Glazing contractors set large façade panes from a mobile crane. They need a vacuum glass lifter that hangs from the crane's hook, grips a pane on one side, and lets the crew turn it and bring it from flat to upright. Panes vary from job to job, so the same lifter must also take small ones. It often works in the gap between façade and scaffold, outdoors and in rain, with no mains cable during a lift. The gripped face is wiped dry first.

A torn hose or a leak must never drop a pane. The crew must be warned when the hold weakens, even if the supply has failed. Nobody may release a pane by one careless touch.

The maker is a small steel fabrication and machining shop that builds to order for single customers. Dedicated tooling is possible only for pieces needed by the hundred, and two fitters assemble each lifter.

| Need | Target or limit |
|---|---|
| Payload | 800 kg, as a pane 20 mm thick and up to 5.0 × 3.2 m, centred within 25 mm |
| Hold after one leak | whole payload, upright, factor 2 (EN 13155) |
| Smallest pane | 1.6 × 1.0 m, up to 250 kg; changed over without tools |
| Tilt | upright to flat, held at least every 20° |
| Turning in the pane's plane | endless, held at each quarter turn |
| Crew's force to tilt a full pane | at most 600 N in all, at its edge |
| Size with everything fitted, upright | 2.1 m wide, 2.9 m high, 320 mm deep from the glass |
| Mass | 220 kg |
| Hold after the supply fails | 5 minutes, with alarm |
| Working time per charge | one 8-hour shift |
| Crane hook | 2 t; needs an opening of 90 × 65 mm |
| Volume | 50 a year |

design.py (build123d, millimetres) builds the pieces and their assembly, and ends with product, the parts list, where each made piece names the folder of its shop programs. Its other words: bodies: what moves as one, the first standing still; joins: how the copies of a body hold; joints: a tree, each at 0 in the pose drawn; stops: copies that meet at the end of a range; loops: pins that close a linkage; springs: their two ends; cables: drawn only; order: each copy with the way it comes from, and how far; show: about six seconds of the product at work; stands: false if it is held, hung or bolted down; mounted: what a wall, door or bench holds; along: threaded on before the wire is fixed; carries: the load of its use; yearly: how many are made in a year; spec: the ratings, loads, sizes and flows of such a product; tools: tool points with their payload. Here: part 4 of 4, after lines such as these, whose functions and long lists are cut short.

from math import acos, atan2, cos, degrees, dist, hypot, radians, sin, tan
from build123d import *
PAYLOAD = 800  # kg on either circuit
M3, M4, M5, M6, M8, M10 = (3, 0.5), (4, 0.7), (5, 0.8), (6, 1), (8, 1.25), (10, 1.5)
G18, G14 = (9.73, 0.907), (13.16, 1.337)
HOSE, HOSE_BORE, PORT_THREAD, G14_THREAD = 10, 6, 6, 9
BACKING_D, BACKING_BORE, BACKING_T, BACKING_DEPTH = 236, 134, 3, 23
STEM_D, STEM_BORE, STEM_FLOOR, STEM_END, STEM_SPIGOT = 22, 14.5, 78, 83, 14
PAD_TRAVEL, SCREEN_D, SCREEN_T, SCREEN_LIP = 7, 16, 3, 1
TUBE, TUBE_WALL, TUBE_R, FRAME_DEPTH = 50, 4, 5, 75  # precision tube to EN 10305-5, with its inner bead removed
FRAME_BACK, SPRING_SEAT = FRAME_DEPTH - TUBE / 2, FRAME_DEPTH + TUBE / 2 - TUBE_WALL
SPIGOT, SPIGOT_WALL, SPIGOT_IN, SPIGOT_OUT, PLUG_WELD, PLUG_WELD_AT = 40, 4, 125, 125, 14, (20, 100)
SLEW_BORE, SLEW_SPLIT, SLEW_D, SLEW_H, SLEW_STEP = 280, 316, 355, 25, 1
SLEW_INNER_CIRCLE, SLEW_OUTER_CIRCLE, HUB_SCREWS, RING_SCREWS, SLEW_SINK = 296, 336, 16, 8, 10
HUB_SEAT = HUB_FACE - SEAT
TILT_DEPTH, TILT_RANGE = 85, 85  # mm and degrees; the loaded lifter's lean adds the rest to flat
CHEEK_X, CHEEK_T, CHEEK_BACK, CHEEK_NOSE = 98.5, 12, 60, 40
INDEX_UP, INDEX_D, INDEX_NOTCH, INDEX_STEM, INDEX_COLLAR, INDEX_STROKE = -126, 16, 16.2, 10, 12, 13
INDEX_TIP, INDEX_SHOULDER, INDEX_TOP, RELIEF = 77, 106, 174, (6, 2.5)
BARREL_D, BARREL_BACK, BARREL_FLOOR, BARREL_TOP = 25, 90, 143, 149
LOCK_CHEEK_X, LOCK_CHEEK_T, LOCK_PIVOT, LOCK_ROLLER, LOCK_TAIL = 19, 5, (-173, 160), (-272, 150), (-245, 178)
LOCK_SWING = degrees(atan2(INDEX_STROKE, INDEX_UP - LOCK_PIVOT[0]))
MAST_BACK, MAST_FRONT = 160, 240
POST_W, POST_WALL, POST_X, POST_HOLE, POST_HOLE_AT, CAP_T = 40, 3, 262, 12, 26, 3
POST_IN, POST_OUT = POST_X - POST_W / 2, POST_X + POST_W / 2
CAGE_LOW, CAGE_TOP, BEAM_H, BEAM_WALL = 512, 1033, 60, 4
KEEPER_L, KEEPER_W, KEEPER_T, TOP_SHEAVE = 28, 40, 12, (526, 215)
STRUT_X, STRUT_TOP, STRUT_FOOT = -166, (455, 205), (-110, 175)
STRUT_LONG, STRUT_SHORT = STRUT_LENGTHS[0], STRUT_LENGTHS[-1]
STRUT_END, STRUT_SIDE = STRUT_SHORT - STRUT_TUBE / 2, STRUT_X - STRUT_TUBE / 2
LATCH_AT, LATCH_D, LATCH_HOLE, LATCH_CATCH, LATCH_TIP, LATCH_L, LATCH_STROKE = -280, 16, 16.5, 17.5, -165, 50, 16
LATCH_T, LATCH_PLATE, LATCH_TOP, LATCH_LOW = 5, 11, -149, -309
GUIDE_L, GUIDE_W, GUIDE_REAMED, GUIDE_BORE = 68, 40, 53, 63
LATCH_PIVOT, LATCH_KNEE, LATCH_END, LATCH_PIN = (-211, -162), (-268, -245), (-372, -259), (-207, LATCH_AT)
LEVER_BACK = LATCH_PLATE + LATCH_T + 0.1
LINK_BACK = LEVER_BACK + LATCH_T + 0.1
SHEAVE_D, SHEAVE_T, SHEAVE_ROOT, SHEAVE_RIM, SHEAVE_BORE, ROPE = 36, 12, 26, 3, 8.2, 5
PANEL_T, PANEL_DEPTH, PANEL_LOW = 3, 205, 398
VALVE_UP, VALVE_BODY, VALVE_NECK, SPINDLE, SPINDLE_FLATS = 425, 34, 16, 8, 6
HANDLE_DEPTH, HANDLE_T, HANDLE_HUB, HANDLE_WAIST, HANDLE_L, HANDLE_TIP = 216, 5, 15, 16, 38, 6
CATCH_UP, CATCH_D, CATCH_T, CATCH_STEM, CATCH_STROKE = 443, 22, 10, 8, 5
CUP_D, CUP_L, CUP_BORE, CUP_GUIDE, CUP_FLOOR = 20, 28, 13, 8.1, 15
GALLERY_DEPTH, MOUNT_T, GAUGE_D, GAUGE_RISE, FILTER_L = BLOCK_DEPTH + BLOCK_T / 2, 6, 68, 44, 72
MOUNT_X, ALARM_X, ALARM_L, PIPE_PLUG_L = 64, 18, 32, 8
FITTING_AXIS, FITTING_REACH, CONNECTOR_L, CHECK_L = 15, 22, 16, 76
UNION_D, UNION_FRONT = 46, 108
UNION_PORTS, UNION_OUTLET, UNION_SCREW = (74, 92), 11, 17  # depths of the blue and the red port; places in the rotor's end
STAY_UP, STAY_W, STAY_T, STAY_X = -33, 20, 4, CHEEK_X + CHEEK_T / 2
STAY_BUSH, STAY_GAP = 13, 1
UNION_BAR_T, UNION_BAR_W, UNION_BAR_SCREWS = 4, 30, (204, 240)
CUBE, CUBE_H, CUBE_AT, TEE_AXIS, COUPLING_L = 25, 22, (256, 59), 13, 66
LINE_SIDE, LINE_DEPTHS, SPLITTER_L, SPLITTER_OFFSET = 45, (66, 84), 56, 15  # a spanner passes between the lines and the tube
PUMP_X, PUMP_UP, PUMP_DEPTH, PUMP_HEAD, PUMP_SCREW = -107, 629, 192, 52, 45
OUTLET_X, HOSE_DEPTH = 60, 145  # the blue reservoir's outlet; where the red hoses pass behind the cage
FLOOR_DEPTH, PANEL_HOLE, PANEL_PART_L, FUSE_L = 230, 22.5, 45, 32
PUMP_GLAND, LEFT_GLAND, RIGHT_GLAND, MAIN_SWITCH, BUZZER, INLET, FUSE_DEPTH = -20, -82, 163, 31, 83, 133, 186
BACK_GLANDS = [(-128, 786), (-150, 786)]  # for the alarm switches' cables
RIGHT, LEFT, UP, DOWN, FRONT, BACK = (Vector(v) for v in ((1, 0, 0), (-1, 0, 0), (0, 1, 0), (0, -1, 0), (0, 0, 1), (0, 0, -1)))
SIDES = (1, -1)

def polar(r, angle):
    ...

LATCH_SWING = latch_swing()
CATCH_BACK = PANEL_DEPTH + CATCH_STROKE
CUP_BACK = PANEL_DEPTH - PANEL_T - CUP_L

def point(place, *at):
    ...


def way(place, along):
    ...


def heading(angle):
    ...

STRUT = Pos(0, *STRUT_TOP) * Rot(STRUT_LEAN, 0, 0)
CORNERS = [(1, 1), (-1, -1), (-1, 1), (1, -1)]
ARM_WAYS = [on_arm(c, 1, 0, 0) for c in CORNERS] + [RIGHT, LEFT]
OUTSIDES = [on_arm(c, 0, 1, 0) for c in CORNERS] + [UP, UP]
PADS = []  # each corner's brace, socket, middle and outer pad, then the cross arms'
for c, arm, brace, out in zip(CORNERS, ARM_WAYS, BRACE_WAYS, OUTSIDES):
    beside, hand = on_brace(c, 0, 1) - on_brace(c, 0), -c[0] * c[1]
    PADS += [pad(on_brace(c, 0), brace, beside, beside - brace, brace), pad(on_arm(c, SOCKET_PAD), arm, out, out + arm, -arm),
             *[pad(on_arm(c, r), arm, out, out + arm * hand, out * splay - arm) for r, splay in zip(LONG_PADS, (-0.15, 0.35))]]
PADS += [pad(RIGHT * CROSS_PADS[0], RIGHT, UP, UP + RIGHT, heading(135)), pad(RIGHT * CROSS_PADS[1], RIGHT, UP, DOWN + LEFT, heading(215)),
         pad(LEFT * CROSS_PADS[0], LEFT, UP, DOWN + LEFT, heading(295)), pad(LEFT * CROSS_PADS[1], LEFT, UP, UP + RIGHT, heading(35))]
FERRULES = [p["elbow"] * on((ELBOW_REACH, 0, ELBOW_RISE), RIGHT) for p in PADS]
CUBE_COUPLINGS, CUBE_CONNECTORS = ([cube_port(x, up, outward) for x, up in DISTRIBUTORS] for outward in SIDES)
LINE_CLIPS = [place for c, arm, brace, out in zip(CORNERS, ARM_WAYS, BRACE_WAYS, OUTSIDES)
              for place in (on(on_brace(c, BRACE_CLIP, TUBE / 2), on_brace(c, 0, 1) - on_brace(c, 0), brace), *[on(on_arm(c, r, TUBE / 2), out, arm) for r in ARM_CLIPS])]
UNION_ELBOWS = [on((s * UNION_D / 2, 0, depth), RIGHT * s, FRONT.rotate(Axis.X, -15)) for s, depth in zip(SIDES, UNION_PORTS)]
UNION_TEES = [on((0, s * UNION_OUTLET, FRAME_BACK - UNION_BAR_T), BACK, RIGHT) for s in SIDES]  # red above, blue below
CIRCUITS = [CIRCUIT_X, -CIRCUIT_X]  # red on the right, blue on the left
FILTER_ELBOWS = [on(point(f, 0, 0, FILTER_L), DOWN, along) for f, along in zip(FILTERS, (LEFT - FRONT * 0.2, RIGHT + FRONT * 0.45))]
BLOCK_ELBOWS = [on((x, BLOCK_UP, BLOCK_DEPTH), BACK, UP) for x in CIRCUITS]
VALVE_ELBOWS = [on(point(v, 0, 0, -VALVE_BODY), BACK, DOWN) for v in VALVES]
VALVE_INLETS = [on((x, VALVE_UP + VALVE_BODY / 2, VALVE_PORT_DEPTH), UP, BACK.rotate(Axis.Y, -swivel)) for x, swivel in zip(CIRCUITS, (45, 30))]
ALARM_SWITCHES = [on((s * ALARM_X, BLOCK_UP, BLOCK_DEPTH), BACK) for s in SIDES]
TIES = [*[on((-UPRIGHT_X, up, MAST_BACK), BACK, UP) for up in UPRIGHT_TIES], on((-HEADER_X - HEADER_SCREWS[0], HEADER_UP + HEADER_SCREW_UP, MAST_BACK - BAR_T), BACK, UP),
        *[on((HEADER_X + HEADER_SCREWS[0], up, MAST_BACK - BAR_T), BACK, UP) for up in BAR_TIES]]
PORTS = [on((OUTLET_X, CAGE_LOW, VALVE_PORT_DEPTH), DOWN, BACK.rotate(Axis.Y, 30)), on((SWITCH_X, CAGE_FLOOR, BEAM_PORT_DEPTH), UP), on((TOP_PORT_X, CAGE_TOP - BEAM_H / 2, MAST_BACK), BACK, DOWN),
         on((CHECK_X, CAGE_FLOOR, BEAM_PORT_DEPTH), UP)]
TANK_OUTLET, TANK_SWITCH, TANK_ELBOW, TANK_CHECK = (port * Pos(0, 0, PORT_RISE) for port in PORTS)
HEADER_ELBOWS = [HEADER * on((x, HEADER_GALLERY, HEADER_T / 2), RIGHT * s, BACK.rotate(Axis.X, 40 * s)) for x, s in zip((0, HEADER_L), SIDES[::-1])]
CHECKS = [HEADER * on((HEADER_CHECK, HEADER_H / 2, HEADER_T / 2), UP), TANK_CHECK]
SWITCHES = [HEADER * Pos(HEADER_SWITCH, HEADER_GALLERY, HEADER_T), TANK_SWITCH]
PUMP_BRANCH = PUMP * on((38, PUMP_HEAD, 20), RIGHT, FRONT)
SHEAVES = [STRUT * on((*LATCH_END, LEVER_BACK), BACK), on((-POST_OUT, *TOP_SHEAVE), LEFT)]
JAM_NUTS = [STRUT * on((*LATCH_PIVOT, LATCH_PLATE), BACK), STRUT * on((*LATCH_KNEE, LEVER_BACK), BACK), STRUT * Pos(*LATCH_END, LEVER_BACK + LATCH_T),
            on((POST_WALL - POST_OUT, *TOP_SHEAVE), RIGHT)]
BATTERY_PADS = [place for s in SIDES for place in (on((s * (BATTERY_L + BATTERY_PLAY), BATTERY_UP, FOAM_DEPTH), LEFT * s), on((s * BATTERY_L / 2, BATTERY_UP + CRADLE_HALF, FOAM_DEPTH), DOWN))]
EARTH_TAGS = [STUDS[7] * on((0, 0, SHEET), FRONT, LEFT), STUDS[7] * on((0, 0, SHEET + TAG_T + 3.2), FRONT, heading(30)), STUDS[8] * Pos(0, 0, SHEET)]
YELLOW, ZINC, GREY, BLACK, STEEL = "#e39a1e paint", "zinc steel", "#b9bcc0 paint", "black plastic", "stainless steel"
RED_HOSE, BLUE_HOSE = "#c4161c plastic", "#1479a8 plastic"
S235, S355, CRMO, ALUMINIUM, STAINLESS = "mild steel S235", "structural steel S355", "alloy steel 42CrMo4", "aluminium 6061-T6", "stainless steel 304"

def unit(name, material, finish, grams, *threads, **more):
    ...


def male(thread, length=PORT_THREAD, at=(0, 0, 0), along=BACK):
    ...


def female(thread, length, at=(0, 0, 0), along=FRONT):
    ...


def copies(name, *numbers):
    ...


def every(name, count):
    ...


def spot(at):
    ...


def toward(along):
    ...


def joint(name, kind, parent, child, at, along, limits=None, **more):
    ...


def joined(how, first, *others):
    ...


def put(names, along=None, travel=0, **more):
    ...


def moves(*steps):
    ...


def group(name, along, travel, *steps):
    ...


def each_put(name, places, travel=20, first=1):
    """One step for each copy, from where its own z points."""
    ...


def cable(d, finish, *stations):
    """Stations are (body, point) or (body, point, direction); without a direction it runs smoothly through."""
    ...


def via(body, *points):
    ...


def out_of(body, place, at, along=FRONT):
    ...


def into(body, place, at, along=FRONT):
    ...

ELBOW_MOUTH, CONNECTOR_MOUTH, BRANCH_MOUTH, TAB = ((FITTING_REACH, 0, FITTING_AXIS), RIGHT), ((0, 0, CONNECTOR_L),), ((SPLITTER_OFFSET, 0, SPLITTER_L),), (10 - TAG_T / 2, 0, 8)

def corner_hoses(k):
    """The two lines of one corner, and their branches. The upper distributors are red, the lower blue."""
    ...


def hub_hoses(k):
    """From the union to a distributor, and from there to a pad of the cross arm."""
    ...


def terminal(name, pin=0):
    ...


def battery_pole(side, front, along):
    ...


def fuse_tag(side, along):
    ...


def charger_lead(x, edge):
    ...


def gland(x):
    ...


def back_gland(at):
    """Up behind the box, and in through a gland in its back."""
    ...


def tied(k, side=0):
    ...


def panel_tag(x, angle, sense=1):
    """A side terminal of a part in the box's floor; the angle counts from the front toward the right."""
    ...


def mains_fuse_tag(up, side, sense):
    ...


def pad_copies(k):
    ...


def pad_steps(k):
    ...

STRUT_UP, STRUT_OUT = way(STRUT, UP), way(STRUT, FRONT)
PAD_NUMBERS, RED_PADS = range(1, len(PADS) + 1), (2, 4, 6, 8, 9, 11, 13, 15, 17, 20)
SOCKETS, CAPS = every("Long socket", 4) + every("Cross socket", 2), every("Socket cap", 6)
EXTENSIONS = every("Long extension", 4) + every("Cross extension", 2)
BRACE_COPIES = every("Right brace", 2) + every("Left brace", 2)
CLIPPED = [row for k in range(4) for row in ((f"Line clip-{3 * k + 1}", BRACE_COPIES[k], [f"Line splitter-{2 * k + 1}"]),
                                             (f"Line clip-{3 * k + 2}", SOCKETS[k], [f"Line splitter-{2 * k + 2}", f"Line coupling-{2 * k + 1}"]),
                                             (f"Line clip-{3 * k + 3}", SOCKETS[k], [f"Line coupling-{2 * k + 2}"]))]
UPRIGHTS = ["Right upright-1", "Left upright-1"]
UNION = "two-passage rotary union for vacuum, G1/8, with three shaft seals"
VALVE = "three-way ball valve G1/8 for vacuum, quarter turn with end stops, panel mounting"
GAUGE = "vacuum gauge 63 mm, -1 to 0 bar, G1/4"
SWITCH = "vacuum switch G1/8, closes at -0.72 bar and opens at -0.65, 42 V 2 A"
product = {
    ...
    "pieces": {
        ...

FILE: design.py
        "Union housing": unit(UNION, "brass", "brass", 380, female(M6, 10, (0, STAY_UP, CHEEK_BACK + STAY_GAP)),
                              *[female(G18, 8, (s * UNION_D / 2, 0, depth), LEFT * s) for s, depth in zip(SIDES, UNION_PORTS)]),
        "Union rotor": unit(UNION, "steel", "blackened steel", 330, *[female(M4, 9, (s * UNION_SCREW, 0, FRAME_BACK)) for s in SIDES],
                            *[female(G18, 8.5, (0, s * UNION_OUTLET, FRAME_BACK)) for s in SIDES]),
        "Pad screen": unit("sintered filter disc 16 x 3", "sintered bronze", "bronze", 3),
        "Pad elbow": unit("swivel elbow R1/4 with stop cock, for 6 mm hose", "brass", "blackened steel", 60, male(G14, G14_THREAD + BACKING_T)),
        "Hose ferrule": unit("crimp ferrule for 10 mm hose", "stainless steel 304", STEEL, 5),
        "Distributor tee": unit("push-in branch tee G1/8, 10 mm thread, for 10 mm hose", "PBT-GF30", "#1b2f8a plastic", 26, male(G18, PORT_THREAD + UNION_BAR_T)),
        "Screwed coupling": unit("self-closing quick coupling R1/8 with plug", "brass", "nickel", 60, male(G18)),
        "Line coupling": unit("self-closing quick coupling for 10 mm hose, with plug", "brass", "nickel", 50),
        "Line splitter": unit("Y hose connector for 10 mm hose", "brass", "nickel", 45),
        "Push-in elbow": unit("push-in swivel elbow R1/8 for 10 mm hose", "PBT-GF30", "#1b2f8a plastic", 20, male(G18)),
        "Push-in connector": unit("push-in connector R1/8 for 10 mm hose", "brass", "nickel", 16, male(G18)),
        "Pump branch": unit("push-in swivel Y R1/8 for 10 mm hose", "PBT-GF30", "#1b2f8a plastic", 28, male(G18)),
        "Gauge case": unit(GAUGE, STAINLESS, STEEL, 170, male(G14, 10, (0, -GAUGE_RISE, 0), DOWN)),
        "Gauge dial": unit(GAUGE, "aluminium", "white paint", 8),
        "Gauge pointer": unit(GAUGE, "aluminium", "black paint", 1),
        "Gauge window": unit(GAUGE, "PC", "clear", 5),
        "Line filter": unit("in-line vacuum filter R1/4 with water separator, 40 micron", "brass", "#6b4a22 plastic", 110, male(G14, G14_THREAD), female(G18, 8, (0, 0, FILTER_L), BACK)),
        "Valve body": unit(VALVE, "brass", "nickel", 220, male((VALVE_NECK, 1), PANEL_T + 7, along=FRONT), female(G18, 8, (0, VALVE_BODY / 2, -VALVE_BODY / 2), DOWN),
                           female(G18, 8, (0, 0, -VALVE_BODY))),
        "Valve spindle": unit(VALVE, STAINLESS, STEEL, 30, female(M4, 11, (0, 0, HANDLE_DEPTH - PANEL_DEPTH + PANEL_T + HANDLE_T - 0.3), BACK)),
        "Valve nut": unit("panel nut M16 x 1", "brass", "nickel", 5, female((VALVE_NECK, 1), 5)),
        "Check valve": unit("vacuum check valve, flow from its R1/4 thread to its push-in, opens at 10 mbar", "brass", "brass", 120, male(G14, G14_THREAD)),
        "Vacuum switch": unit(SWITCH, "brass", "brass", 80, male(G18)),
        "Alarm switch": unit("miniature vacuum switch G1/8 with cable, closes at -0.62 bar and opens at -0.60, 42 V 0.5 A", "brass", "brass", 45, male(G18)),
        "Switch boot": unit(SWITCH, "rubber", "black rubber", 6),
        "Vacuum pump": unit("oil-free diaphragm vacuum pump 24 V 60 W, 35 l/min, -0.85 bar, restarts under vacuum", "aluminium", "#8fa6b2 paint", 2400, female(G18, 9, (38, PUMP_HEAD, 20), LEFT)),
        "Battery": unit("sealed lead-acid battery 12 V 7 Ah", "ABS", "dark grey plastic", 2200),
        "Charger": unit("potted battery charger 230 V to 27.6 V 1 A, isolated and short-circuit proof", "ABS V0", BLACK, 240),
        "Main switch": unit("rotary switch, two poles, 24 V 10 A, 22 mm", "PA6 V0", BLACK, 40, male((22, 1.5), 12)),
        "Buzzer": unit("panel buzzer 6 to 28 V 20 mA, 22 mm", "PA6 V0", BLACK, 25, male((22, 1.5), 12)),
        "Charging inlet": unit("panel plug 3-pole 250 V 10 A with cap, 22 mm", "PA6 V0", BLACK, 25, male((22, 1.5), 12)),
        "Mains fuse": unit("panel fuse holder 5 x 20 with slow fuse 250 V 1 A", "PA6 V0", "#8a7a4a plastic", 12, male((12, 1.5), 12)),
        "Battery fuse": unit("blade fuse holder with fuse 32 V 10 A", "PA6 V0", BLACK, 14),
        "Breather": unit("enclosure vent plug M12 x 1.5 with membrane", "PA6", "light grey plastic", 3, male((12, 1.5), 8)),
        "Panel nut": unit("panel nut M22 x 1.5", "PA6", BLACK, 3, female((22, 1.5), 5)),
        "Large lock nut": unit("gland lock nut M16 x 1.5", "PA6", "light grey plastic", 2, female((16, 1.5), 4)),
        "Small lock nut": unit("gland lock nut M12 x 1.5", "PA6", "light grey plastic", 1, female((12, 1.5), 4)),
        "Lid clip": unit("enclosure lid clip with two snap-in studs", "PA6", BLACK, 4),
    },
    "bodies": {
        "mast": ["Bottom beam-1"],
        "head": ["Head ring-1", *every("Head cheek", 2), *every("Head rib", 2), *every("Strap peg", 2), "Lower strut post-1", "Post saddle-1", *every("Tilt bush", 2), "End washer-2",
                 "End screw-2", "Short strap-1", "Long strap-1", "Slewing outer ring-1", *every("Ring screw", RING_SCREWS), *every("Stop screw", 2),
                 *every("Stop nut", 2), "Lock plate-1", *every("Lock cheek", 2),
                 "Lock barrel-1", "Lock sleeve-2", *every("Lock axle", 2), *every("Axle nut", 2), *every("Lock bolt", 2), "Index spring-1", "Union housing-1", "Union stay-1", "Stay bush-1",
                 "Bush screw-1", *every("Stay screw", 2), *every("Push-in elbow", 2)],
        "frame": ["Hub plate-1", "Hub drum-1", "Slewing inner ring-1", *every("Hub screw", HUB_SCREWS), *CAPS, *SOCKETS, *BRACE_COPIES, *every("Frame tie", 2), *every("Arm spigot", 6),
                  *EXTENSIONS, *every("Arm pin", 6), *every("Arm clip", 6), *every("Arm plug", 6), *every("Cross bolt", len(PADS)), *every("Cross nut", len(PADS)), "Union rotor-1",
                  "Union bar-1", *every("Union bar screw", 4), *every("Rotor screw", 2), *every("Distributor", 4), *every("Distributor tee", 6), *every("Screwed coupling", 4),
                  *every("Push-in connector", 4), *every("Line splitter", 8), *every("Line coupling", 8), *every("Line clip", 12), *copies("Grease plug", *range(3, 9))],
        "index lever": [*every("Lock lever", 2), "Lock sleeve-1", "Cord pin-1"],
        "index pin": ["Index pin-1", "Index dowel-1", "Index nut-1"],
        "strut tube": ["Strut tube-1", *every("Grease plug", 2), "Latch plate-1", "Latch guide-1", *every("Guide screw", 3), "Rest screw-1", "Lever screw-1", "Jam nut-1"],
        "strut bar": ["Strut bar-1", "Strut eye-1"],
        "latch lever": ["Latch lever-1", "Lever screw-2", "Sheave screw-1", *copies("Jam nut", 2, 3)],
        "latch link": ["Latch link-1", "Link pin-1", "Link clip-1"],
        "latch bolt": ["Latch bolt-1", "Latch spring-1"],
        "latch sheave": ["Rope sheave-1"],
        "cage sheave": ["Rope sheave-2"],
        "catch": ["Catch button-1", "Catch clip-1"],
        "red valve": ["Valve spindle-1", "Valve lever-1", "Valve washer-1", "Valve screw-1"],
        "blue valve": ["Valve spindle-2", "Left valve lever-1", "Valve washer-2", "Valve screw-2"],
        **{f"pad {k}": pad_copies(k) for k in PAD_NUMBERS},
    },
    # The frame's welds are MAG, the ports' TIG; the reservoirs are leak-tested before painting. Overlay, rating plate, window, gasket, cushion and foam pads are self-adhesive.
    "joins": [
        *[j for k in (1, 2) for j in (
            *joined("weld", f"Cage post-{k}", "Bottom beam-1", "Top beam-1", f"Post cap-{k}", f"Side lug-{k}"),
            *joined("weld", UPRIGHTS[k - 1], "Bottom beam-1", f"Gusset-{k}", f"Foot plate-{k}", "Valve panel-1", f"Gauge mount-{k}"),
            *joined("weld", f"Foot plate-{k}", f"Pivot boss-{k}", "Foot web-1", "Mast tie-1", f"Gauge mount-{k}"),
            *joined("weld", "Bottom beam-1", f"Gusset-{k}", f"Back bar-{k}"), [f"Back bar-{k}", "Top beam-1", "weld"],
            *joined("weld", f"Head cheek-{k}", "Head ring-1", f"Head rib-{k}", f"Strap peg-{k}"), [f"Head rib-{k}", "Head ring-1", "weld"],
            [f"Lock cheek-{k}", "Lock plate-1", "weld"], *joined("weld", f"Lock lever-{k}", "Lock sleeve-1", "Cord pin-1"),
            [f"Tilt bush-{k}", f"Head cheek-{k}", "press"], [f"Grease plug-{k}", "Strut tube-1", "press"], [f"Post plug-{k}", f"Cage post-{k}", "press"],
            [f"Lid clip-{k}", "Control box-1", "snap"])],
        *joined("weld", "Top beam-1", "Eye plate-1", "Small port-3"), *joined("weld", "Bottom beam-1", "Pump plate-1", "Small port-1", "Small port-2", "Large port-1"),
        ["Lifting eye-1", "Eye plate-1", "weld"], ["Catch cup-1", "Valve panel-1", "weld"], ["Stowing hook-1", "Cage post-1", "weld"],
        ["Rope keeper-1", "Cage post-2", "weld"], ["Upper strut post-1", "Left upright-1", "weld"], ["Lower strut post-1", "Head cheek-2", "weld"],
        *joined("weld", "Post saddle-1", "Head ring-1", "Head cheek-2", "Lower strut post-1"), ["Rating plate-1", "Foot web-1", "glue"],
        *[[f"Cable tie-{k}", other, "press"] for k, other in enumerate(2 * ["Left upright-1"] + copies("Back bar", 2, 1, 1), 1)],
        ["Lock barrel-1", "Lock plate-1", "weld"], ["Strut eye-1", "Strut bar-1", "weld"], ["Latch plate-1", "Strut tube-1", "weld"],
        ["Hub drum-1", "Hub plate-1", "weld"], *[j for cap, tube in zip(CAPS, SOCKETS) for j in joined("weld", cap, tube, "Hub plate-1", "Hub drum-1")],
        *[[brace, other, "weld"] for brace, arm, c in zip(BRACE_COPIES, SOCKETS, CORNERS) for other in (arm, SOCKETS[4 if c[0] > 0 else 5])],
        *[[f"Frame tie-{1 if c[1] > 0 else 2}", arm, "weld"] for arm, c in zip(SOCKETS, CORNERS)],
        *[j for k in range(1, 7) for j in ([f"Arm spigot-{k}", SOCKETS[k - 1], "weld"], *joined("press", EXTENSIONS[k - 1], f"Arm plug-{k}", f"Grease plug-{k + 2}"),
                                               [f"Arm clip-{k}", f"Arm pin-{k}", "clamp"])],
        *[j for k in PAD_NUMBERS for j in ([f"Pad seal-{k}", f"Pad core-{k}", "overmould"], [f"Pad screen-{k}", f"Pad seal-{k}", "press"], [f"Pad stem-{k}", f"Pad bridge-{k}", "weld"],
                                               [f"Hose ferrule-{k}", f"Pad elbow-{k}", "crimp"])],  # the hose lies between ferrule and barb
        *[j for clip, tube, fittings in CLIPPED for j in ([clip, tube, "press"], *joined("clamp", clip, *fittings))],
        *[j for k in (1, 2) for j in (*joined("press", f"Gauge dial-{k}", f"Gauge case-{k}", f"Gauge pointer-{k}"), [f"Gauge window-{k}", f"Gauge case-{k}", "press"])],  # one bought gauge
        ["Stay bush-1", "Union stay-1", "press"], ["Index dowel-1", "Index pin-1", "press"],
        ["Short strap-1", "Strap peg-1", "tie"], ["Long strap-1", "Strap peg-2", "tie"],  # each eye is sewn round its peg, and the strap hangs plumb as the head tilts
        *joined("press", "Control box-1", *copies("Clinch stud", 1, 2, 3, 4, 8)), ["Box lid-1", "Clinch stud-9", "press"],
        *joined("press", "Battery cradle-1", *every("Board standoff", 4), *copies("Clinch stud", 5, 6, 7)),
        *joined("glue", "Box lid-1", "Front overlay-1", "Lamp window-1", "Lid gasket-1"), ["Battery cushion-1", "Control box-1", "glue"],
        *joined("glue", "Battery cradle-1", *every("Battery pad", 4)),
    ],
    "joints": [
        joint("tilt", "hinge", "mast", "head", (0, 0, TILT_DEPTH), LEFT, [0, TILT_RANGE], after={"latch lever": LATCH_SWING}, holds_by=["Latch bolt-1", "Strut bar-1"]),
        joint("rotation", "hinge", "head", "frame", (0, 0, HUB_SEAT + SLEW_H / 2), FRONT, after={"index lever": LOCK_SWING}, holds_by=["Index pin-1", "Hub plate-1"]),
        joint("index lever", "hinge", "head", "index lever", (0, *LOCK_PIVOT), RIGHT, [0, LOCK_SWING], holds_by="hand"),
        joint("index pin", "slide", "head", "index pin", (0, INDEX_UP, INDEX_SHOULDER), FRONT, [0, INDEX_STROKE]),
        joint("strut swing", "hinge", "mast", "strut tube", (STRUT_X, *STRUT_TOP), LEFT, [0, 6]),
        joint("strut slide", "slide", "strut tube", "strut bar", point(STRUT, STRUT_X, LATCH_AT, 0), STRUT_UP, [0, STRUT_LONG - STRUT_SHORT]),
        joint("latch lever", "hinge", "strut tube", "latch lever", point(STRUT, *LATCH_PIVOT, LEVER_BACK + LATCH_T / 2), -STRUT_OUT, [0, LATCH_SWING], holds_by="hand"),
        joint("latch link", "hinge", "latch lever", "latch link", point(STRUT, *LATCH_KNEE, LINK_BACK + LATCH_T / 2), STRUT_OUT),
        joint("latch bolt", "slide", "strut tube", "latch bolt", point(STRUT, *LATCH_PIN, 0), LEFT, [0, LATCH_STROKE]),
        joint("latch sheave", "hinge", "latch lever", "latch sheave", point(SHEAVES[0], 0, 0, SHEAVE_T / 2), STRUT_OUT),
        joint("cage sheave", "hinge", "mast", "cage sheave", point(SHEAVES[1], 0, 0, SHEAVE_T / 2), LEFT),
        joint("catch", "slide", "mast", "catch", (0, CATCH_UP, CUP_BACK), BACK, [0, CATCH_STROKE]),
        *[joint(name, "hinge", "mast", name, (x, VALVE_UP, PANEL_DEPTH), BACK * s, [0, 90], after={"catch": CATCH_STROKE}, holds_by=[f"Valve spindle-{k}", f"Valve body-{k}"])
          for k, name, x, s in zip((1, 2), ("red valve", "blue valve"), CIRCUITS, SIDES)],
        *[joint(f"pad {k}", "slide", "frame", f"pad {k}", point(p["bridge"], 0, 0, FRAME_BACK + TUBE_WALL / 2), FRONT, [0, PAD_TRAVEL]) for k, p in enumerate(PADS, 1)],
    ],
    "stops": [
        {"joint": "tilt", "at": 0, "between": ["Foot plate-1", "Stop screw-1"]},
        {"joint": "tilt", "at": TILT_RANGE, "between": ["Strut tube-1", "Strut eye-1"]},
        {"joint": "index lever", "at": 0, "between": ["Lock lever-1", "Lock barrel-1"]},
        {"joint": "index lever", "at": LOCK_SWING, "between": ["Index pin-1", "Lock barrel-1"]},
        {"joint": "latch lever", "at": 0, "between": ["Latch lever-1", "Rest screw-1"]},
        {"joint": "latch lever", "at": LATCH_SWING, "between": ["Link pin-1", "Latch plate-1"]},
        {"joint": "catch", "at": 0, "between": ["Catch clip-1", "Catch cup-1"]},
        {"joint": "catch", "at": CATCH_STROKE, "between": ["Catch button-1", "Valve panel-1"]},
        *[{"joint": f"pad {k}", "at": at, "between": [f"Pad stem-{k}", f"Cross bolt-{k}"]} for k in PAD_NUMBERS for at in (0, PAD_TRAVEL)],
    ],
    "loops": [
        {"between": ["strut bar", "head"], "at": spot((STRUT_X, *STRUT_FOOT)), "axis": toward(RIGHT)},
        {"between": ["latch link", "latch bolt"], "at": spot(point(STRUT, *LATCH_PIN, 0)), "axis": toward(STRUT_OUT)},
        {"between": ["index lever", "index pin"], "type": "slot", "at": spot((0, INDEX_UP, LOCK_PIVOT[1])), "axis": toward(RIGHT), "along": toward(UP)},
    ],
    "springs": [
        {"copy": "Index spring-1", "from": ["index pin", spot((0, INDEX_UP, INDEX_SHOULDER))], "to": ["head", spot((0, INDEX_UP, BARREL_FLOOR))]},
        {"copy": "Latch spring-1", "from": ["latch bolt", spot(point(STRUT, LATCH_TIP - LATCH_L, LATCH_AT, 0))],
         "to": ["strut tube", spot(point(STRUT, STRUT_SIDE - GUIDE_BORE, LATCH_AT, 0))]},
        {"copy": "Catch spring-1", "from": ["mast", spot((0, CATCH_UP, CUP_BACK + CUP_FLOOR))], "to": ["catch", spot((0, CATCH_UP, CATCH_BACK))]},
        *[{"copy": f"Pad spring-{k}", "from": [f"pad {k}", spot(point(p["bridge"], 0, 0, STEM_FLOOR))], "to": ["frame", spot(point(p["bridge"], 0, 0, SPRING_SEAT))]}
          for k, p in enumerate(PADS, 1)],
    ],
    # Rails: 24 V from two batteries in series, through the 10 A fuse at their plus pole and the main switch to the board's J1. A 9 V block on the board is the alarm's
    # reserve, through the switch's second pole on J8. 27.6 V, 1 A from the charger, which joins behind the 10 A fuse and takes 230 V from the inlet through the 1 A mains fuse.
    # Box and lid each have an earth stud. Pump: 2.5 A, behind the board's own 4 A fuse, switched by Q1 on J2, through the middle gland. Buzzer: 20 mA, Q2 on J5.
    # The reservoirs' switches (J3 and J4, outer glands) only work the pump, which tops up in silence from -0.65 to -0.72 bar.
    # The alarm switches (J6 and J7, back glands) sense the pads' side of the valves. The green lamp needs -0.60 bar in both circuits, whole leads and the pump's supply;
    # without any of these, red lamp and buzzer warn, from the reserve if need be. The main switch vents nothing: the check valves hold both reservoirs.
    "cables": [
        *[hose for k in range(4) for hose in (*hub_hoses(k), *corner_hoses(k))],
        cable(HOSE, RED_HOSE, out_of("mast", PUMP_BRANCH, (-SPLITTER_OFFSET / 2, 0, 44)), *via("mast", (55, 702, 192), (115, 730, 177)), into("mast", CHECKS[0], (0, 0, CHECK_L))),
        cable(HOSE, BLUE_HOSE, out_of("mast", PUMP_BRANCH, (SPLITTER_OFFSET / 2, 0, 44)), ("mast", (78, 700, 217), RIGHT), into("mast", CHECKS[1], (0, 0, CHECK_L))),
        cable(HOSE, RED_HOSE, out_of("mast", HEADER_ELBOWS[1], *ELBOW_MOUTH), ("mast", (222, 645, HOSE_DEPTH - 3), UP), ("mast", (171, 750, HOSE_DEPTH - 2), UP), tied(3), tied(4),
              into("mast", TANK_ELBOW, *ELBOW_MOUTH)),
        cable(HOSE, RED_HOSE, out_of("mast", HEADER_ELBOWS[0], *ELBOW_MOUTH), ("mast", (120, 560, HOSE_DEPTH - 2), DOWN), ("mast", (87, 490, HOSE_DEPTH + 1), DOWN),
              into("mast", VALVE_INLETS[0], *ELBOW_MOUTH)),
        cable(HOSE, BLUE_HOSE, out_of("mast", TANK_OUTLET, *ELBOW_MOUTH), into("mast", VALVE_INLETS[1], *ELBOW_MOUTH)),
        *[cable(HOSE, colour, out_of("mast", valve, *ELBOW_MOUTH), into("mast", gallery, *ELBOW_MOUTH))
          for colour, valve, gallery in zip((RED_HOSE, BLUE_HOSE), VALVE_ELBOWS, BLOCK_ELBOWS)],
        cable(HOSE, RED_HOSE, out_of("mast", FILTER_ELBOWS[0], *ELBOW_MOUTH), *via("mast", (-30, 148, 208), (-66, 85, 205), (-52, 26, 160)), into("head", UNION_ELBOWS[1], *ELBOW_MOUTH)),
        cable(HOSE, BLUE_HOSE, out_of("mast", FILTER_ELBOWS[1], *ELBOW_MOUTH), *via("mast", (30, 145, 236), (58, 80, 215), (48, 24, 160)), into("head", UNION_ELBOWS[0], *ELBOW_MOUTH)),
        # The red rope draws the tilt latch, the green cord the index pin. Their tails hang plumb, and don't swing with the head
        cable(ROPE, "#a82430 fabric", ("mast", (-POST_X, CAGE_LOW + POST_HOLE_AT, MAST_BACK + POST_WALL), BACK), ("mast", (-POST_X - 3, CAGE_LOW + 6, MAST_BACK - 16), (-0.25, -1, 0.1)),
              *[out_of("latch lever", STRUT * Pos(*LATCH_END, LEVER_BACK - SHEAVE_T / 2), (*polar(15.7, a), 0), heading(a - 90)) for a in (-15, -105, -195)],
              *[("mast", (-POST_OUT - SHEAVE_T / 2, TOP_SHEAVE[0] + 15.7 * sin(radians(a)), TOP_SHEAVE[1] - 15.7 * cos(radians(a))), (0, cos(radians(a)), sin(radians(a)))) for a in (0, 90, 180)],
              *via("mast", (-268, 300, 240), (-236, 60, 225)), *via("head", (-208, -170, 180), (-180, -420, 146), (-158, -760, 143)), ("head", (-170, -1330, 165), DOWN)),
        cable(4, "#1d6b3c fabric", ("index lever", (0, LOCK_TAIL[0] - 2, LOCK_TAIL[1] - 4), (0, -0.3, -1)), ("head", (0, LOCK_ROLLER[0] - 4, LOCK_ROLLER[1] - 11), DOWN),
              *via("head", (-24, -480, 132), (-66, -820, 132)), ("head", (-135, -1330, 132), (-0.15, -1, 0))),
        cable(4, "grey plastic", out_of("mast", SWITCHES[1], (0, 0, 60)), *via("mast", (-175, 698, 222), (-108, 713, 229)), *gland(LEFT_GLAND),
              *via("mast", (-104, 798, 250), (-140, 842, 264)), terminal("left switch")),
        cable(4, "black rubber", out_of("mast", SWITCHES[0], (0, 0, 60)), *via("mast", (178, 622, 263), (168, 680, 242)), *gland(RIGHT_GLAND),
              *via("mast", (152, 796, 254), (100, 812, 270), (52, 845, 270)), terminal("right switch")),
        cable(5, "grey plastic", ("mast", (PUMP_X + 184, PUMP_UP, PUMP_DEPTH), RIGHT), *via("mast", (104, 655, 185), (72, 688, 175), (16, 706, 183)), *gland(PUMP_GLAND),
              *via("mast", (-38, 797, 248), (-115, 800, 268), (-152, 850, 268)), terminal("pump")),
        cable(3, "black rubber", out_of("mast", ALARM_SWITCHES[0], (0, 0, ALARM_L)), ("mast", (0, 286, 150), (-1, 0.35, 0)), *via("mast", (-88, 316, 152)), tied(0, 2), tied(1, 2), tied(2, 2),
              ("mast", (-166, 680, 143), UP), *back_gland(BACK_GLANDS[0]), *via("mast", (-126, 800, 225), (-128, 832, 247)), terminal("red pads")),
        cable(3, "black rubber", out_of("mast", ALARM_SWITCHES[1], (0, 0, ALARM_L)), ("mast", (-36, 282, 153), (-1, 0.3, 0)), *via("mast", (-94, 312, 153)), tied(0, -2), tied(1, -2), tied(2, -2),
              ("mast", (-173, 680, 143), UP), *back_gland(BACK_GLANDS[1]), *via("mast", (-146, 800, 222), (-137, 840, 246)), terminal("blue pads")),
        cable(2.4, "black plastic", battery_pole(1, -1, UP), ("mast", (115, 940, 176), LEFT), ("mast", (-115, 940, 176), LEFT), battery_pole(-1, -1, DOWN)),
        cable(2.4, "red plastic", battery_pole(1, 1, UP), ("mast", (126, 935, 217), LEFT), fuse_tag(1, LEFT)),
        cable(2.4, "red plastic", fuse_tag(-1, LEFT), *via("mast", (54, 931, 230), (49, 903, 242), (47, 830, 252), (45, 806, 253)), panel_tag(MAIN_SWITCH, 45, -1)),
        cable(2.4, "red plastic", panel_tag(MAIN_SWITCH, 5), *via("mast", (34, 815, 258), (40, 866, 258)), terminal("battery", -1)),
        cable(3, "grey plastic", panel_tag(MAIN_SWITCH, -35), *via("mast", (21, 818, 258), (28, 848, 254)), terminal("reserve")),
        cable(2.4, "black plastic", battery_pole(-1, 1, UP), ("mast", (-120, 938, 224), (1, 0, 0.45)), ("mast", (-10, 938, 252), RIGHT), *via("mast", (29, 914, 257)), terminal("battery", 1)),
        cable(3, "black plastic", panel_tag(BUZZER, -20), *via("mast", (64, 806, 262), (36, 834, 266)), terminal("buzzer")),
        cable(2, "red plastic", charger_lead(-12, 1), *via("mast", (76, 925, 244), (64, 937, 226)), fuse_tag(-1, RIGHT)),
        cable(2, "black plastic", charger_lead(-28, 1), ("mast", (35, 942, 240), LEFT), ("mast", (-115, 943, 219), LEFT), battery_pole(-1, 1, DOWN)),
        cable(2.4, "#6a3a1e plastic", panel_tag(INLET, -130), *via("mast", (100, 792, 200)), mains_fuse_tag(20, 1, -1)),
        cable(2.4, "#6a3a1e plastic", mains_fuse_tag(FUSE_L - 3, 1, 1), *via("mast", (88, 800, 198), (107, 808, 226), (112, 826, 246)), charger_lead(18, -1)),
        cable(2.4, "blue plastic", panel_tag(INLET, -15), *via("mast", (126, 814, 253)), charger_lead(28, -1)),
        cable(2.4, "#9bb81e plastic", panel_tag(INLET, 165), into("mast", EARTH_TAGS[0], TAB)),
        cable(2.4, "#9bb81e plastic", out_of("mast", EARTH_TAGS[1], TAB), *via("mast", (174, 820, 196), (178, 895, 222), (172, 885, 250), (160, 850, 250)), into("mast", EARTH_TAGS[2], TAB)),
    ],
    "order": [
        put("Bottom beam-1"), put("Cage post-1", RIGHT, 20), put("Cage post-2", LEFT, 20), put("Top beam-1", UP, 70), put(every("Post cap", 2) + ["Eye plate-1"], UP, 20),
        put("Lifting eye-1", UP, 20), *each_put("Small port", PORTS[:3]), put("Large port-1", UP, 20), put(every("Pipe plug", 2), DOWN, 15),
        put(["Side lug-1", "Stowing hook-1"], RIGHT, 20), put(["Side lug-2", "Rope keeper-1"], LEFT, 20), put("Pump plate-1", UP, 20), put(every("Back bar", 2), BACK, 20),
        put(UPRIGHTS, DOWN, 20), put(every("Gusset", 2), FRONT, 20), put("Upper strut post-1", LEFT, 50),
        *[step for k, s in zip((1, 2), SIDES) for step in group(f"foot {k}", DOWN, 140, put(f"Foot plate-{k}"), put(f"Pivot boss-{k}", LEFT * s, 20))],
        put("Mast tie-1", BACK, 60), put("Foot web-1", FRONT, 150), put(every("Gauge mount", 2) + ["Rating plate-1"], FRONT, 60),
        *group("panel", FRONT, 80, put("Valve panel-1"), put("Catch cup-1", BACK, 20)),
        put(every("Cable tie", len(TIES)), BACK, 10),
        *group("head", BACK, 160, put("Head ring-1"), put(every("Head cheek", 2), FRONT, 70), put(every("Head rib", 2), FRONT, 20), put("Strap peg-1", RIGHT, 15),
               put(["Strap peg-2", "Post saddle-1"], LEFT, 25), put("Lower strut post-1", LEFT, 40), put("Tilt bush-1", LEFT, 20), put("Tilt bush-2", RIGHT, 20),
               put(every("Stop nut", 2), FRONT, 40), put(every("Stop screw", 2), FRONT, 40)),
        put(every("Tilt shim", 2), BACK, 50), put("Tilt pin-1", LEFT, 55), put("Tilt pin-2", RIGHT, 55), put(every("Pin screw", 2), FRONT, 15),
        put(["Slewing outer ring-1", "Slewing inner ring-1"], BACK, 60), put(every("Ring screw", RING_SCREWS), BACK, 40),
        *group("lock", FRONT, 60, put("Lock plate-1"), put("Lock barrel-1", FRONT, 45), put(every("Lock cheek", 2), FRONT, 20),
               *group("index lever", FRONT, 40, put("Lock lever-1"), put(["Lock sleeve-1", "Cord pin-1"], LEFT, 40), put("Lock lever-2", LEFT, 15)),
               put("Lock sleeve-2", DOWN, 25), put(every("Lock axle", 2), LEFT, 62), put(every("Axle nut", 2), RIGHT, 15), put("Index spring-1", BACK, 60),
               put("Index pin-1", BACK, 100), put("Index dowel-1", RIGHT, 30), put("Index nut-1", FRONT, 12)),
        put(every("Lock bolt", 2), FRONT, 20),
        *group("union", BACK, 70, put(["Union housing-1", "Union rotor-1"]), *each_put("Push-in elbow", UNION_ELBOWS),
               *group("stay", BACK, 45, put("Union stay-1"), put("Stay bush-1", FRONT, 10)), put("Bush screw-1", BACK, 20)),
        put(every("Stay screw", 2), BACK, 15),
        *group("frame", BACK, 100, put("Hub plate-1"), put("Hub drum-1", BACK, 20),
               *[step for k, along in enumerate(ARM_WAYS) for step in group(f"socket {k + 1}", along, 20, put(SOCKETS[k]), put(CAPS[k], -along, 10), put(f"Arm spigot-{k + 1}", along, SPIGOT_IN + 5))],
               put("Frame tie-1", UP, 60), put("Frame tie-2", DOWN, 60), *[put(name, RIGHT * c[0] + UP * 0.2 * c[1], 60) for name, c in zip(BRACE_COPIES, CORNERS)]),
        put(every("Hub screw", HUB_SCREWS), BACK, 35),
        *group("union bar", BACK, 60, put("Union bar-1"), put(every("Distributor", 4), FRONT, 10), put(every("Distributor tee", 4), BACK, 15),
               *each_put("Screwed coupling", CUBE_COUPLINGS, 10), *each_put("Push-in connector", CUBE_CONNECTORS, 10)),
        put(every("Union bar screw", 4) + every("Rotor screw", 2), BACK, 15), put("Distributor tee-5", BACK, 15), put("Distributor tee-6", BACK, 15),
        *group("strut", LEFT, 40, put("Strut tube-1"), put("Latch plate-1", LEFT, 10),
               *group("strut bar", -STRUT_UP, 170, put("Strut bar-1"), put("Strut eye-1", -STRUT_UP, 10)),
               *group("latch", LEFT, 25, put("Latch guide-1"), put("Latch spring-1", RIGHT, 65), put("Latch bolt-1", RIGHT, 40)),
               put(every("Guide screw", 3) + ["Grease plug-1", "Rest screw-1"], STRUT_OUT, 20), put("Grease plug-2", RIGHT, 10), put("Latch lever-1", STRUT_OUT, 20),
               *group("link", STRUT_OUT, 35, put("Latch link-1"), put("Link pin-1", STRUT_OUT, 35), put("Link clip-1", -STRUT_UP, 12)),
               put(every("Lever screw", 2), STRUT_OUT, 20), put("Rope sheave-1", -STRUT_OUT, 10), put("Sheave screw-1", -STRUT_OUT, 25), *each_put("Jam nut", JAM_NUTS[:3], 10)),
        put(every("End washer", 2) + ["Rope sheave-2"], LEFT, 10), put(every("End screw", 2) + ["Sheave screw-2"], LEFT, 25),
        put("Jam nut-4", path=moves(RIGHT * 10, DOWN * 40)), put(every("Post plug", 2), DOWN, 15),
        put("Push-in elbow-14", DOWN, 10),

        *[step for k in (1, 2)
          for step in group(f"valve {k}", BACK, 70, put([f"Valve body-{k}", f"Valve spindle-{k}"]), put(f"Push-in elbow-{8 + k}", UP, 10), put(f"Push-in elbow-{6 + k}", BACK, 10))],
        put(every("Valve nut", 2) + ["Catch spring-1"], FRONT, 30), put(["Valve lever-1", "Left valve lever-1", "Catch button-1"], FRONT, 50), put(every("Valve washer", 2), FRONT, 5),
        put(every("Valve screw", 2), FRONT, 12), put("Catch clip-1", UP, 12),
        *group("gauges", FRONT, 90, put("Gauge block-1"), put("Pipe plug-3", RIGHT, 10), put("Pipe plug-4", LEFT, 10), put(copies("Push-in elbow", 5, 6), BACK, 10),
               put(every("Alarm switch", 2), BACK, 10), *[put([f"Gauge case-{k}", f"Gauge dial-{k}", f"Gauge pointer-{k}", f"Gauge window-{k}"], UP, 15) for k in (1, 2)],
               put(every("Line filter", 2), DOWN, 10), put(copies("Push-in elbow", 3, 4), DOWN, 10)),
        put(every("Block screw", 4), FRONT, 45), put("Push-in elbow-13", BACK, 12),
        *group("header", FRONT, 90, put("Header-1"), put("Push-in elbow-11", LEFT, 10), put("Push-in elbow-12", RIGHT, 10), put("Check valve-1", UP, 10),
               put(["Vacuum switch-1", "Switch boot-1"], FRONT, 10)),
        put(every("Header screw", 2), BACK, 25), put("Check valve-2", UP, 10), put(["Vacuum switch-2", "Switch boot-2"], UP, 10),
        *group("pump", FRONT, 110, put("Vacuum pump-1"), put("Pump branch-1", RIGHT, 10)), put(every("Pump screw", 2), UP, 140),
        *group("box", FRONT, 90, put("Control box-1"), put(copies("Clinch stud", 1, 2, 3, 4, 8) + ["Breather-1"] + copies("Small gland", 2, 3), BACK, 15),
               *[put(f"{name}-{k}", FRONT, 120) for k in (1, 2) for name in ("Earth tag", "Earth nut")],
               put([*every("Large gland", 2), "Small gland-1", "Mains fuse-1", "Main switch-1", "Buzzer-1", "Charging inlet-1"], DOWN, 50),
               put(every("Large lock nut", 2) + every("Small lock nut", 2) + every("Panel nut", 3), UP, 50), put(copies("Small lock nut", 3, 4, 5) + ["Battery cushion-1"], FRONT, 15)),
        put(every("Sealing washer", 4), FRONT, 120), put(every("Lid pillar", 4), FRONT, 120), put(every("Box screw", 4), BACK, 25), put("Battery-1", FRONT, 120), put("Battery-2", FRONT, 120),
        *group("cradle", FRONT, 120, put("Battery cradle-1"), put(every("Board standoff", 4) + copies("Clinch stud", 5, 6), BACK, 30), put("Clinch stud-7", DOWN, 15),
               *each_put("Battery pad", BATTERY_PADS, 10), put(["Control board-1", "Charger-1"], FRONT, 15), put("Battery fuse-1", UP, 15),
               put(every("Board screw", 4) + copies("Stud nut", 5, 6), FRONT, 10), put("Stud nut-7", UP, 10)),
        put(every("Stud nut", 4), FRONT, 120), put(copies("Sealing washer", 5, 6, 7, 8), FRONT, 10),
        *group("lid", FRONT, 30, put("Box lid-1"), put("Clinch stud-9", FRONT, 15), put(["Lamp window-1", "Lid gasket-1", "Earth tag-3"], BACK, 20), put("Earth nut-3", BACK, 15),
               put("Front overlay-1", FRONT, 5)),
        put(every("Lid screw", 4), FRONT, 15), put(every("Lid clip", 2), DOWN, 10),
        *[step for k, (along, out) in enumerate(zip(ARM_WAYS, OUTSIDES), 1) for step in (
            put(EXTENSIONS[k - 1], along, SPIGOT_OUT + 5), put(f"Arm plug-{k}", along, 20), put(f"Grease plug-{k + 2}", FRONT, 10), put(f"Arm pin-{k}", out, 62), put(f"Arm clip-{k}", BACK, 20))],
        *[step for k in PAD_NUMBERS for step in pad_steps(k)],
        *[step for k, (clip, _, fittings) in enumerate(CLIPPED)
          for step in group(f"line {k + 1}", way(LINE_CLIPS[k], FRONT), 30, put(clip), put(fittings, way(LINE_CLIPS[k], RIGHT if k % 3 else LEFT), 25))],
        *[put(f"Hose ferrule-{k}", way(place, FRONT), 10) for k, place in enumerate(FERRULES, 1)],
        put(["Short strap-1", "Long strap-1"], in_place="tied"),  # sewn in place
    ],
    "show": [
        {"move": {"index lever": LOCK_SWING}, "seconds": 0.3}, {"move": {"rotation": 90}, "seconds": 1.8}, {"move": {"index lever": 0}, "seconds": 0.3},
        {"move": {"latch lever": LATCH_SWING}, "seconds": 0.3}, {"move": {"tilt": TILT_RANGE}, "seconds": 2}, {"move": {"latch lever": 0}, "seconds": 0.3},
        {"move": {"catch": CATCH_STROKE}, "seconds": 0.3}, {"move": {"red valve": 90, "blue valve": 90}, "seconds": 0.7},
    ],
    "tools": [{"on": "Hub plate-1", "at": spot((0, 0, 0)), "payload_kg": PAYLOAD}],
    "carries": [{"on": copies("Pad core", *RED_PADS), "newtons": round(PAYLOAD * 9.81)}],  # the whole load on one circuit
    "stands": False,
    "mounted": ["Lifting eye-1"],
    "spec": {
        "grams": 190000,
        "volts": 24, "watts": 62,
        "loads": [{"joint": "rotation", "newton_metres": 200}, {"joint": "tilt", "newton_metres": 785}],  # the payload 25 mm off centre; a 20 mm pane and the pads behind the pivot
        "flows": [{"of": "air", "bar": -0.7, "in": spot(point(pads, FITTING_REACH - 4, 0, FITTING_AXIS)), "out": spot(point(tank, 0, 0, 2)), "open": {name: 0}, "shut": {name: 90}, "bore": 4}
                  for name, pads, tank in zip(("red valve", "blue valve"), VALVE_ELBOWS, VALVE_INLETS)]
        + [{"of": "air", "bar": -0.7, "in": spot(point(tee, FITTING_REACH - 4, 0, TEE_AXIS)), "out": spot(point(elbow, FITTING_REACH - 4, 0, FITTING_AXIS)), "open": {"rotation": 90}, "bore": 3}
           for tee, elbow in zip(UNION_TEES, UNION_ELBOWS[::-1])],
    },
}
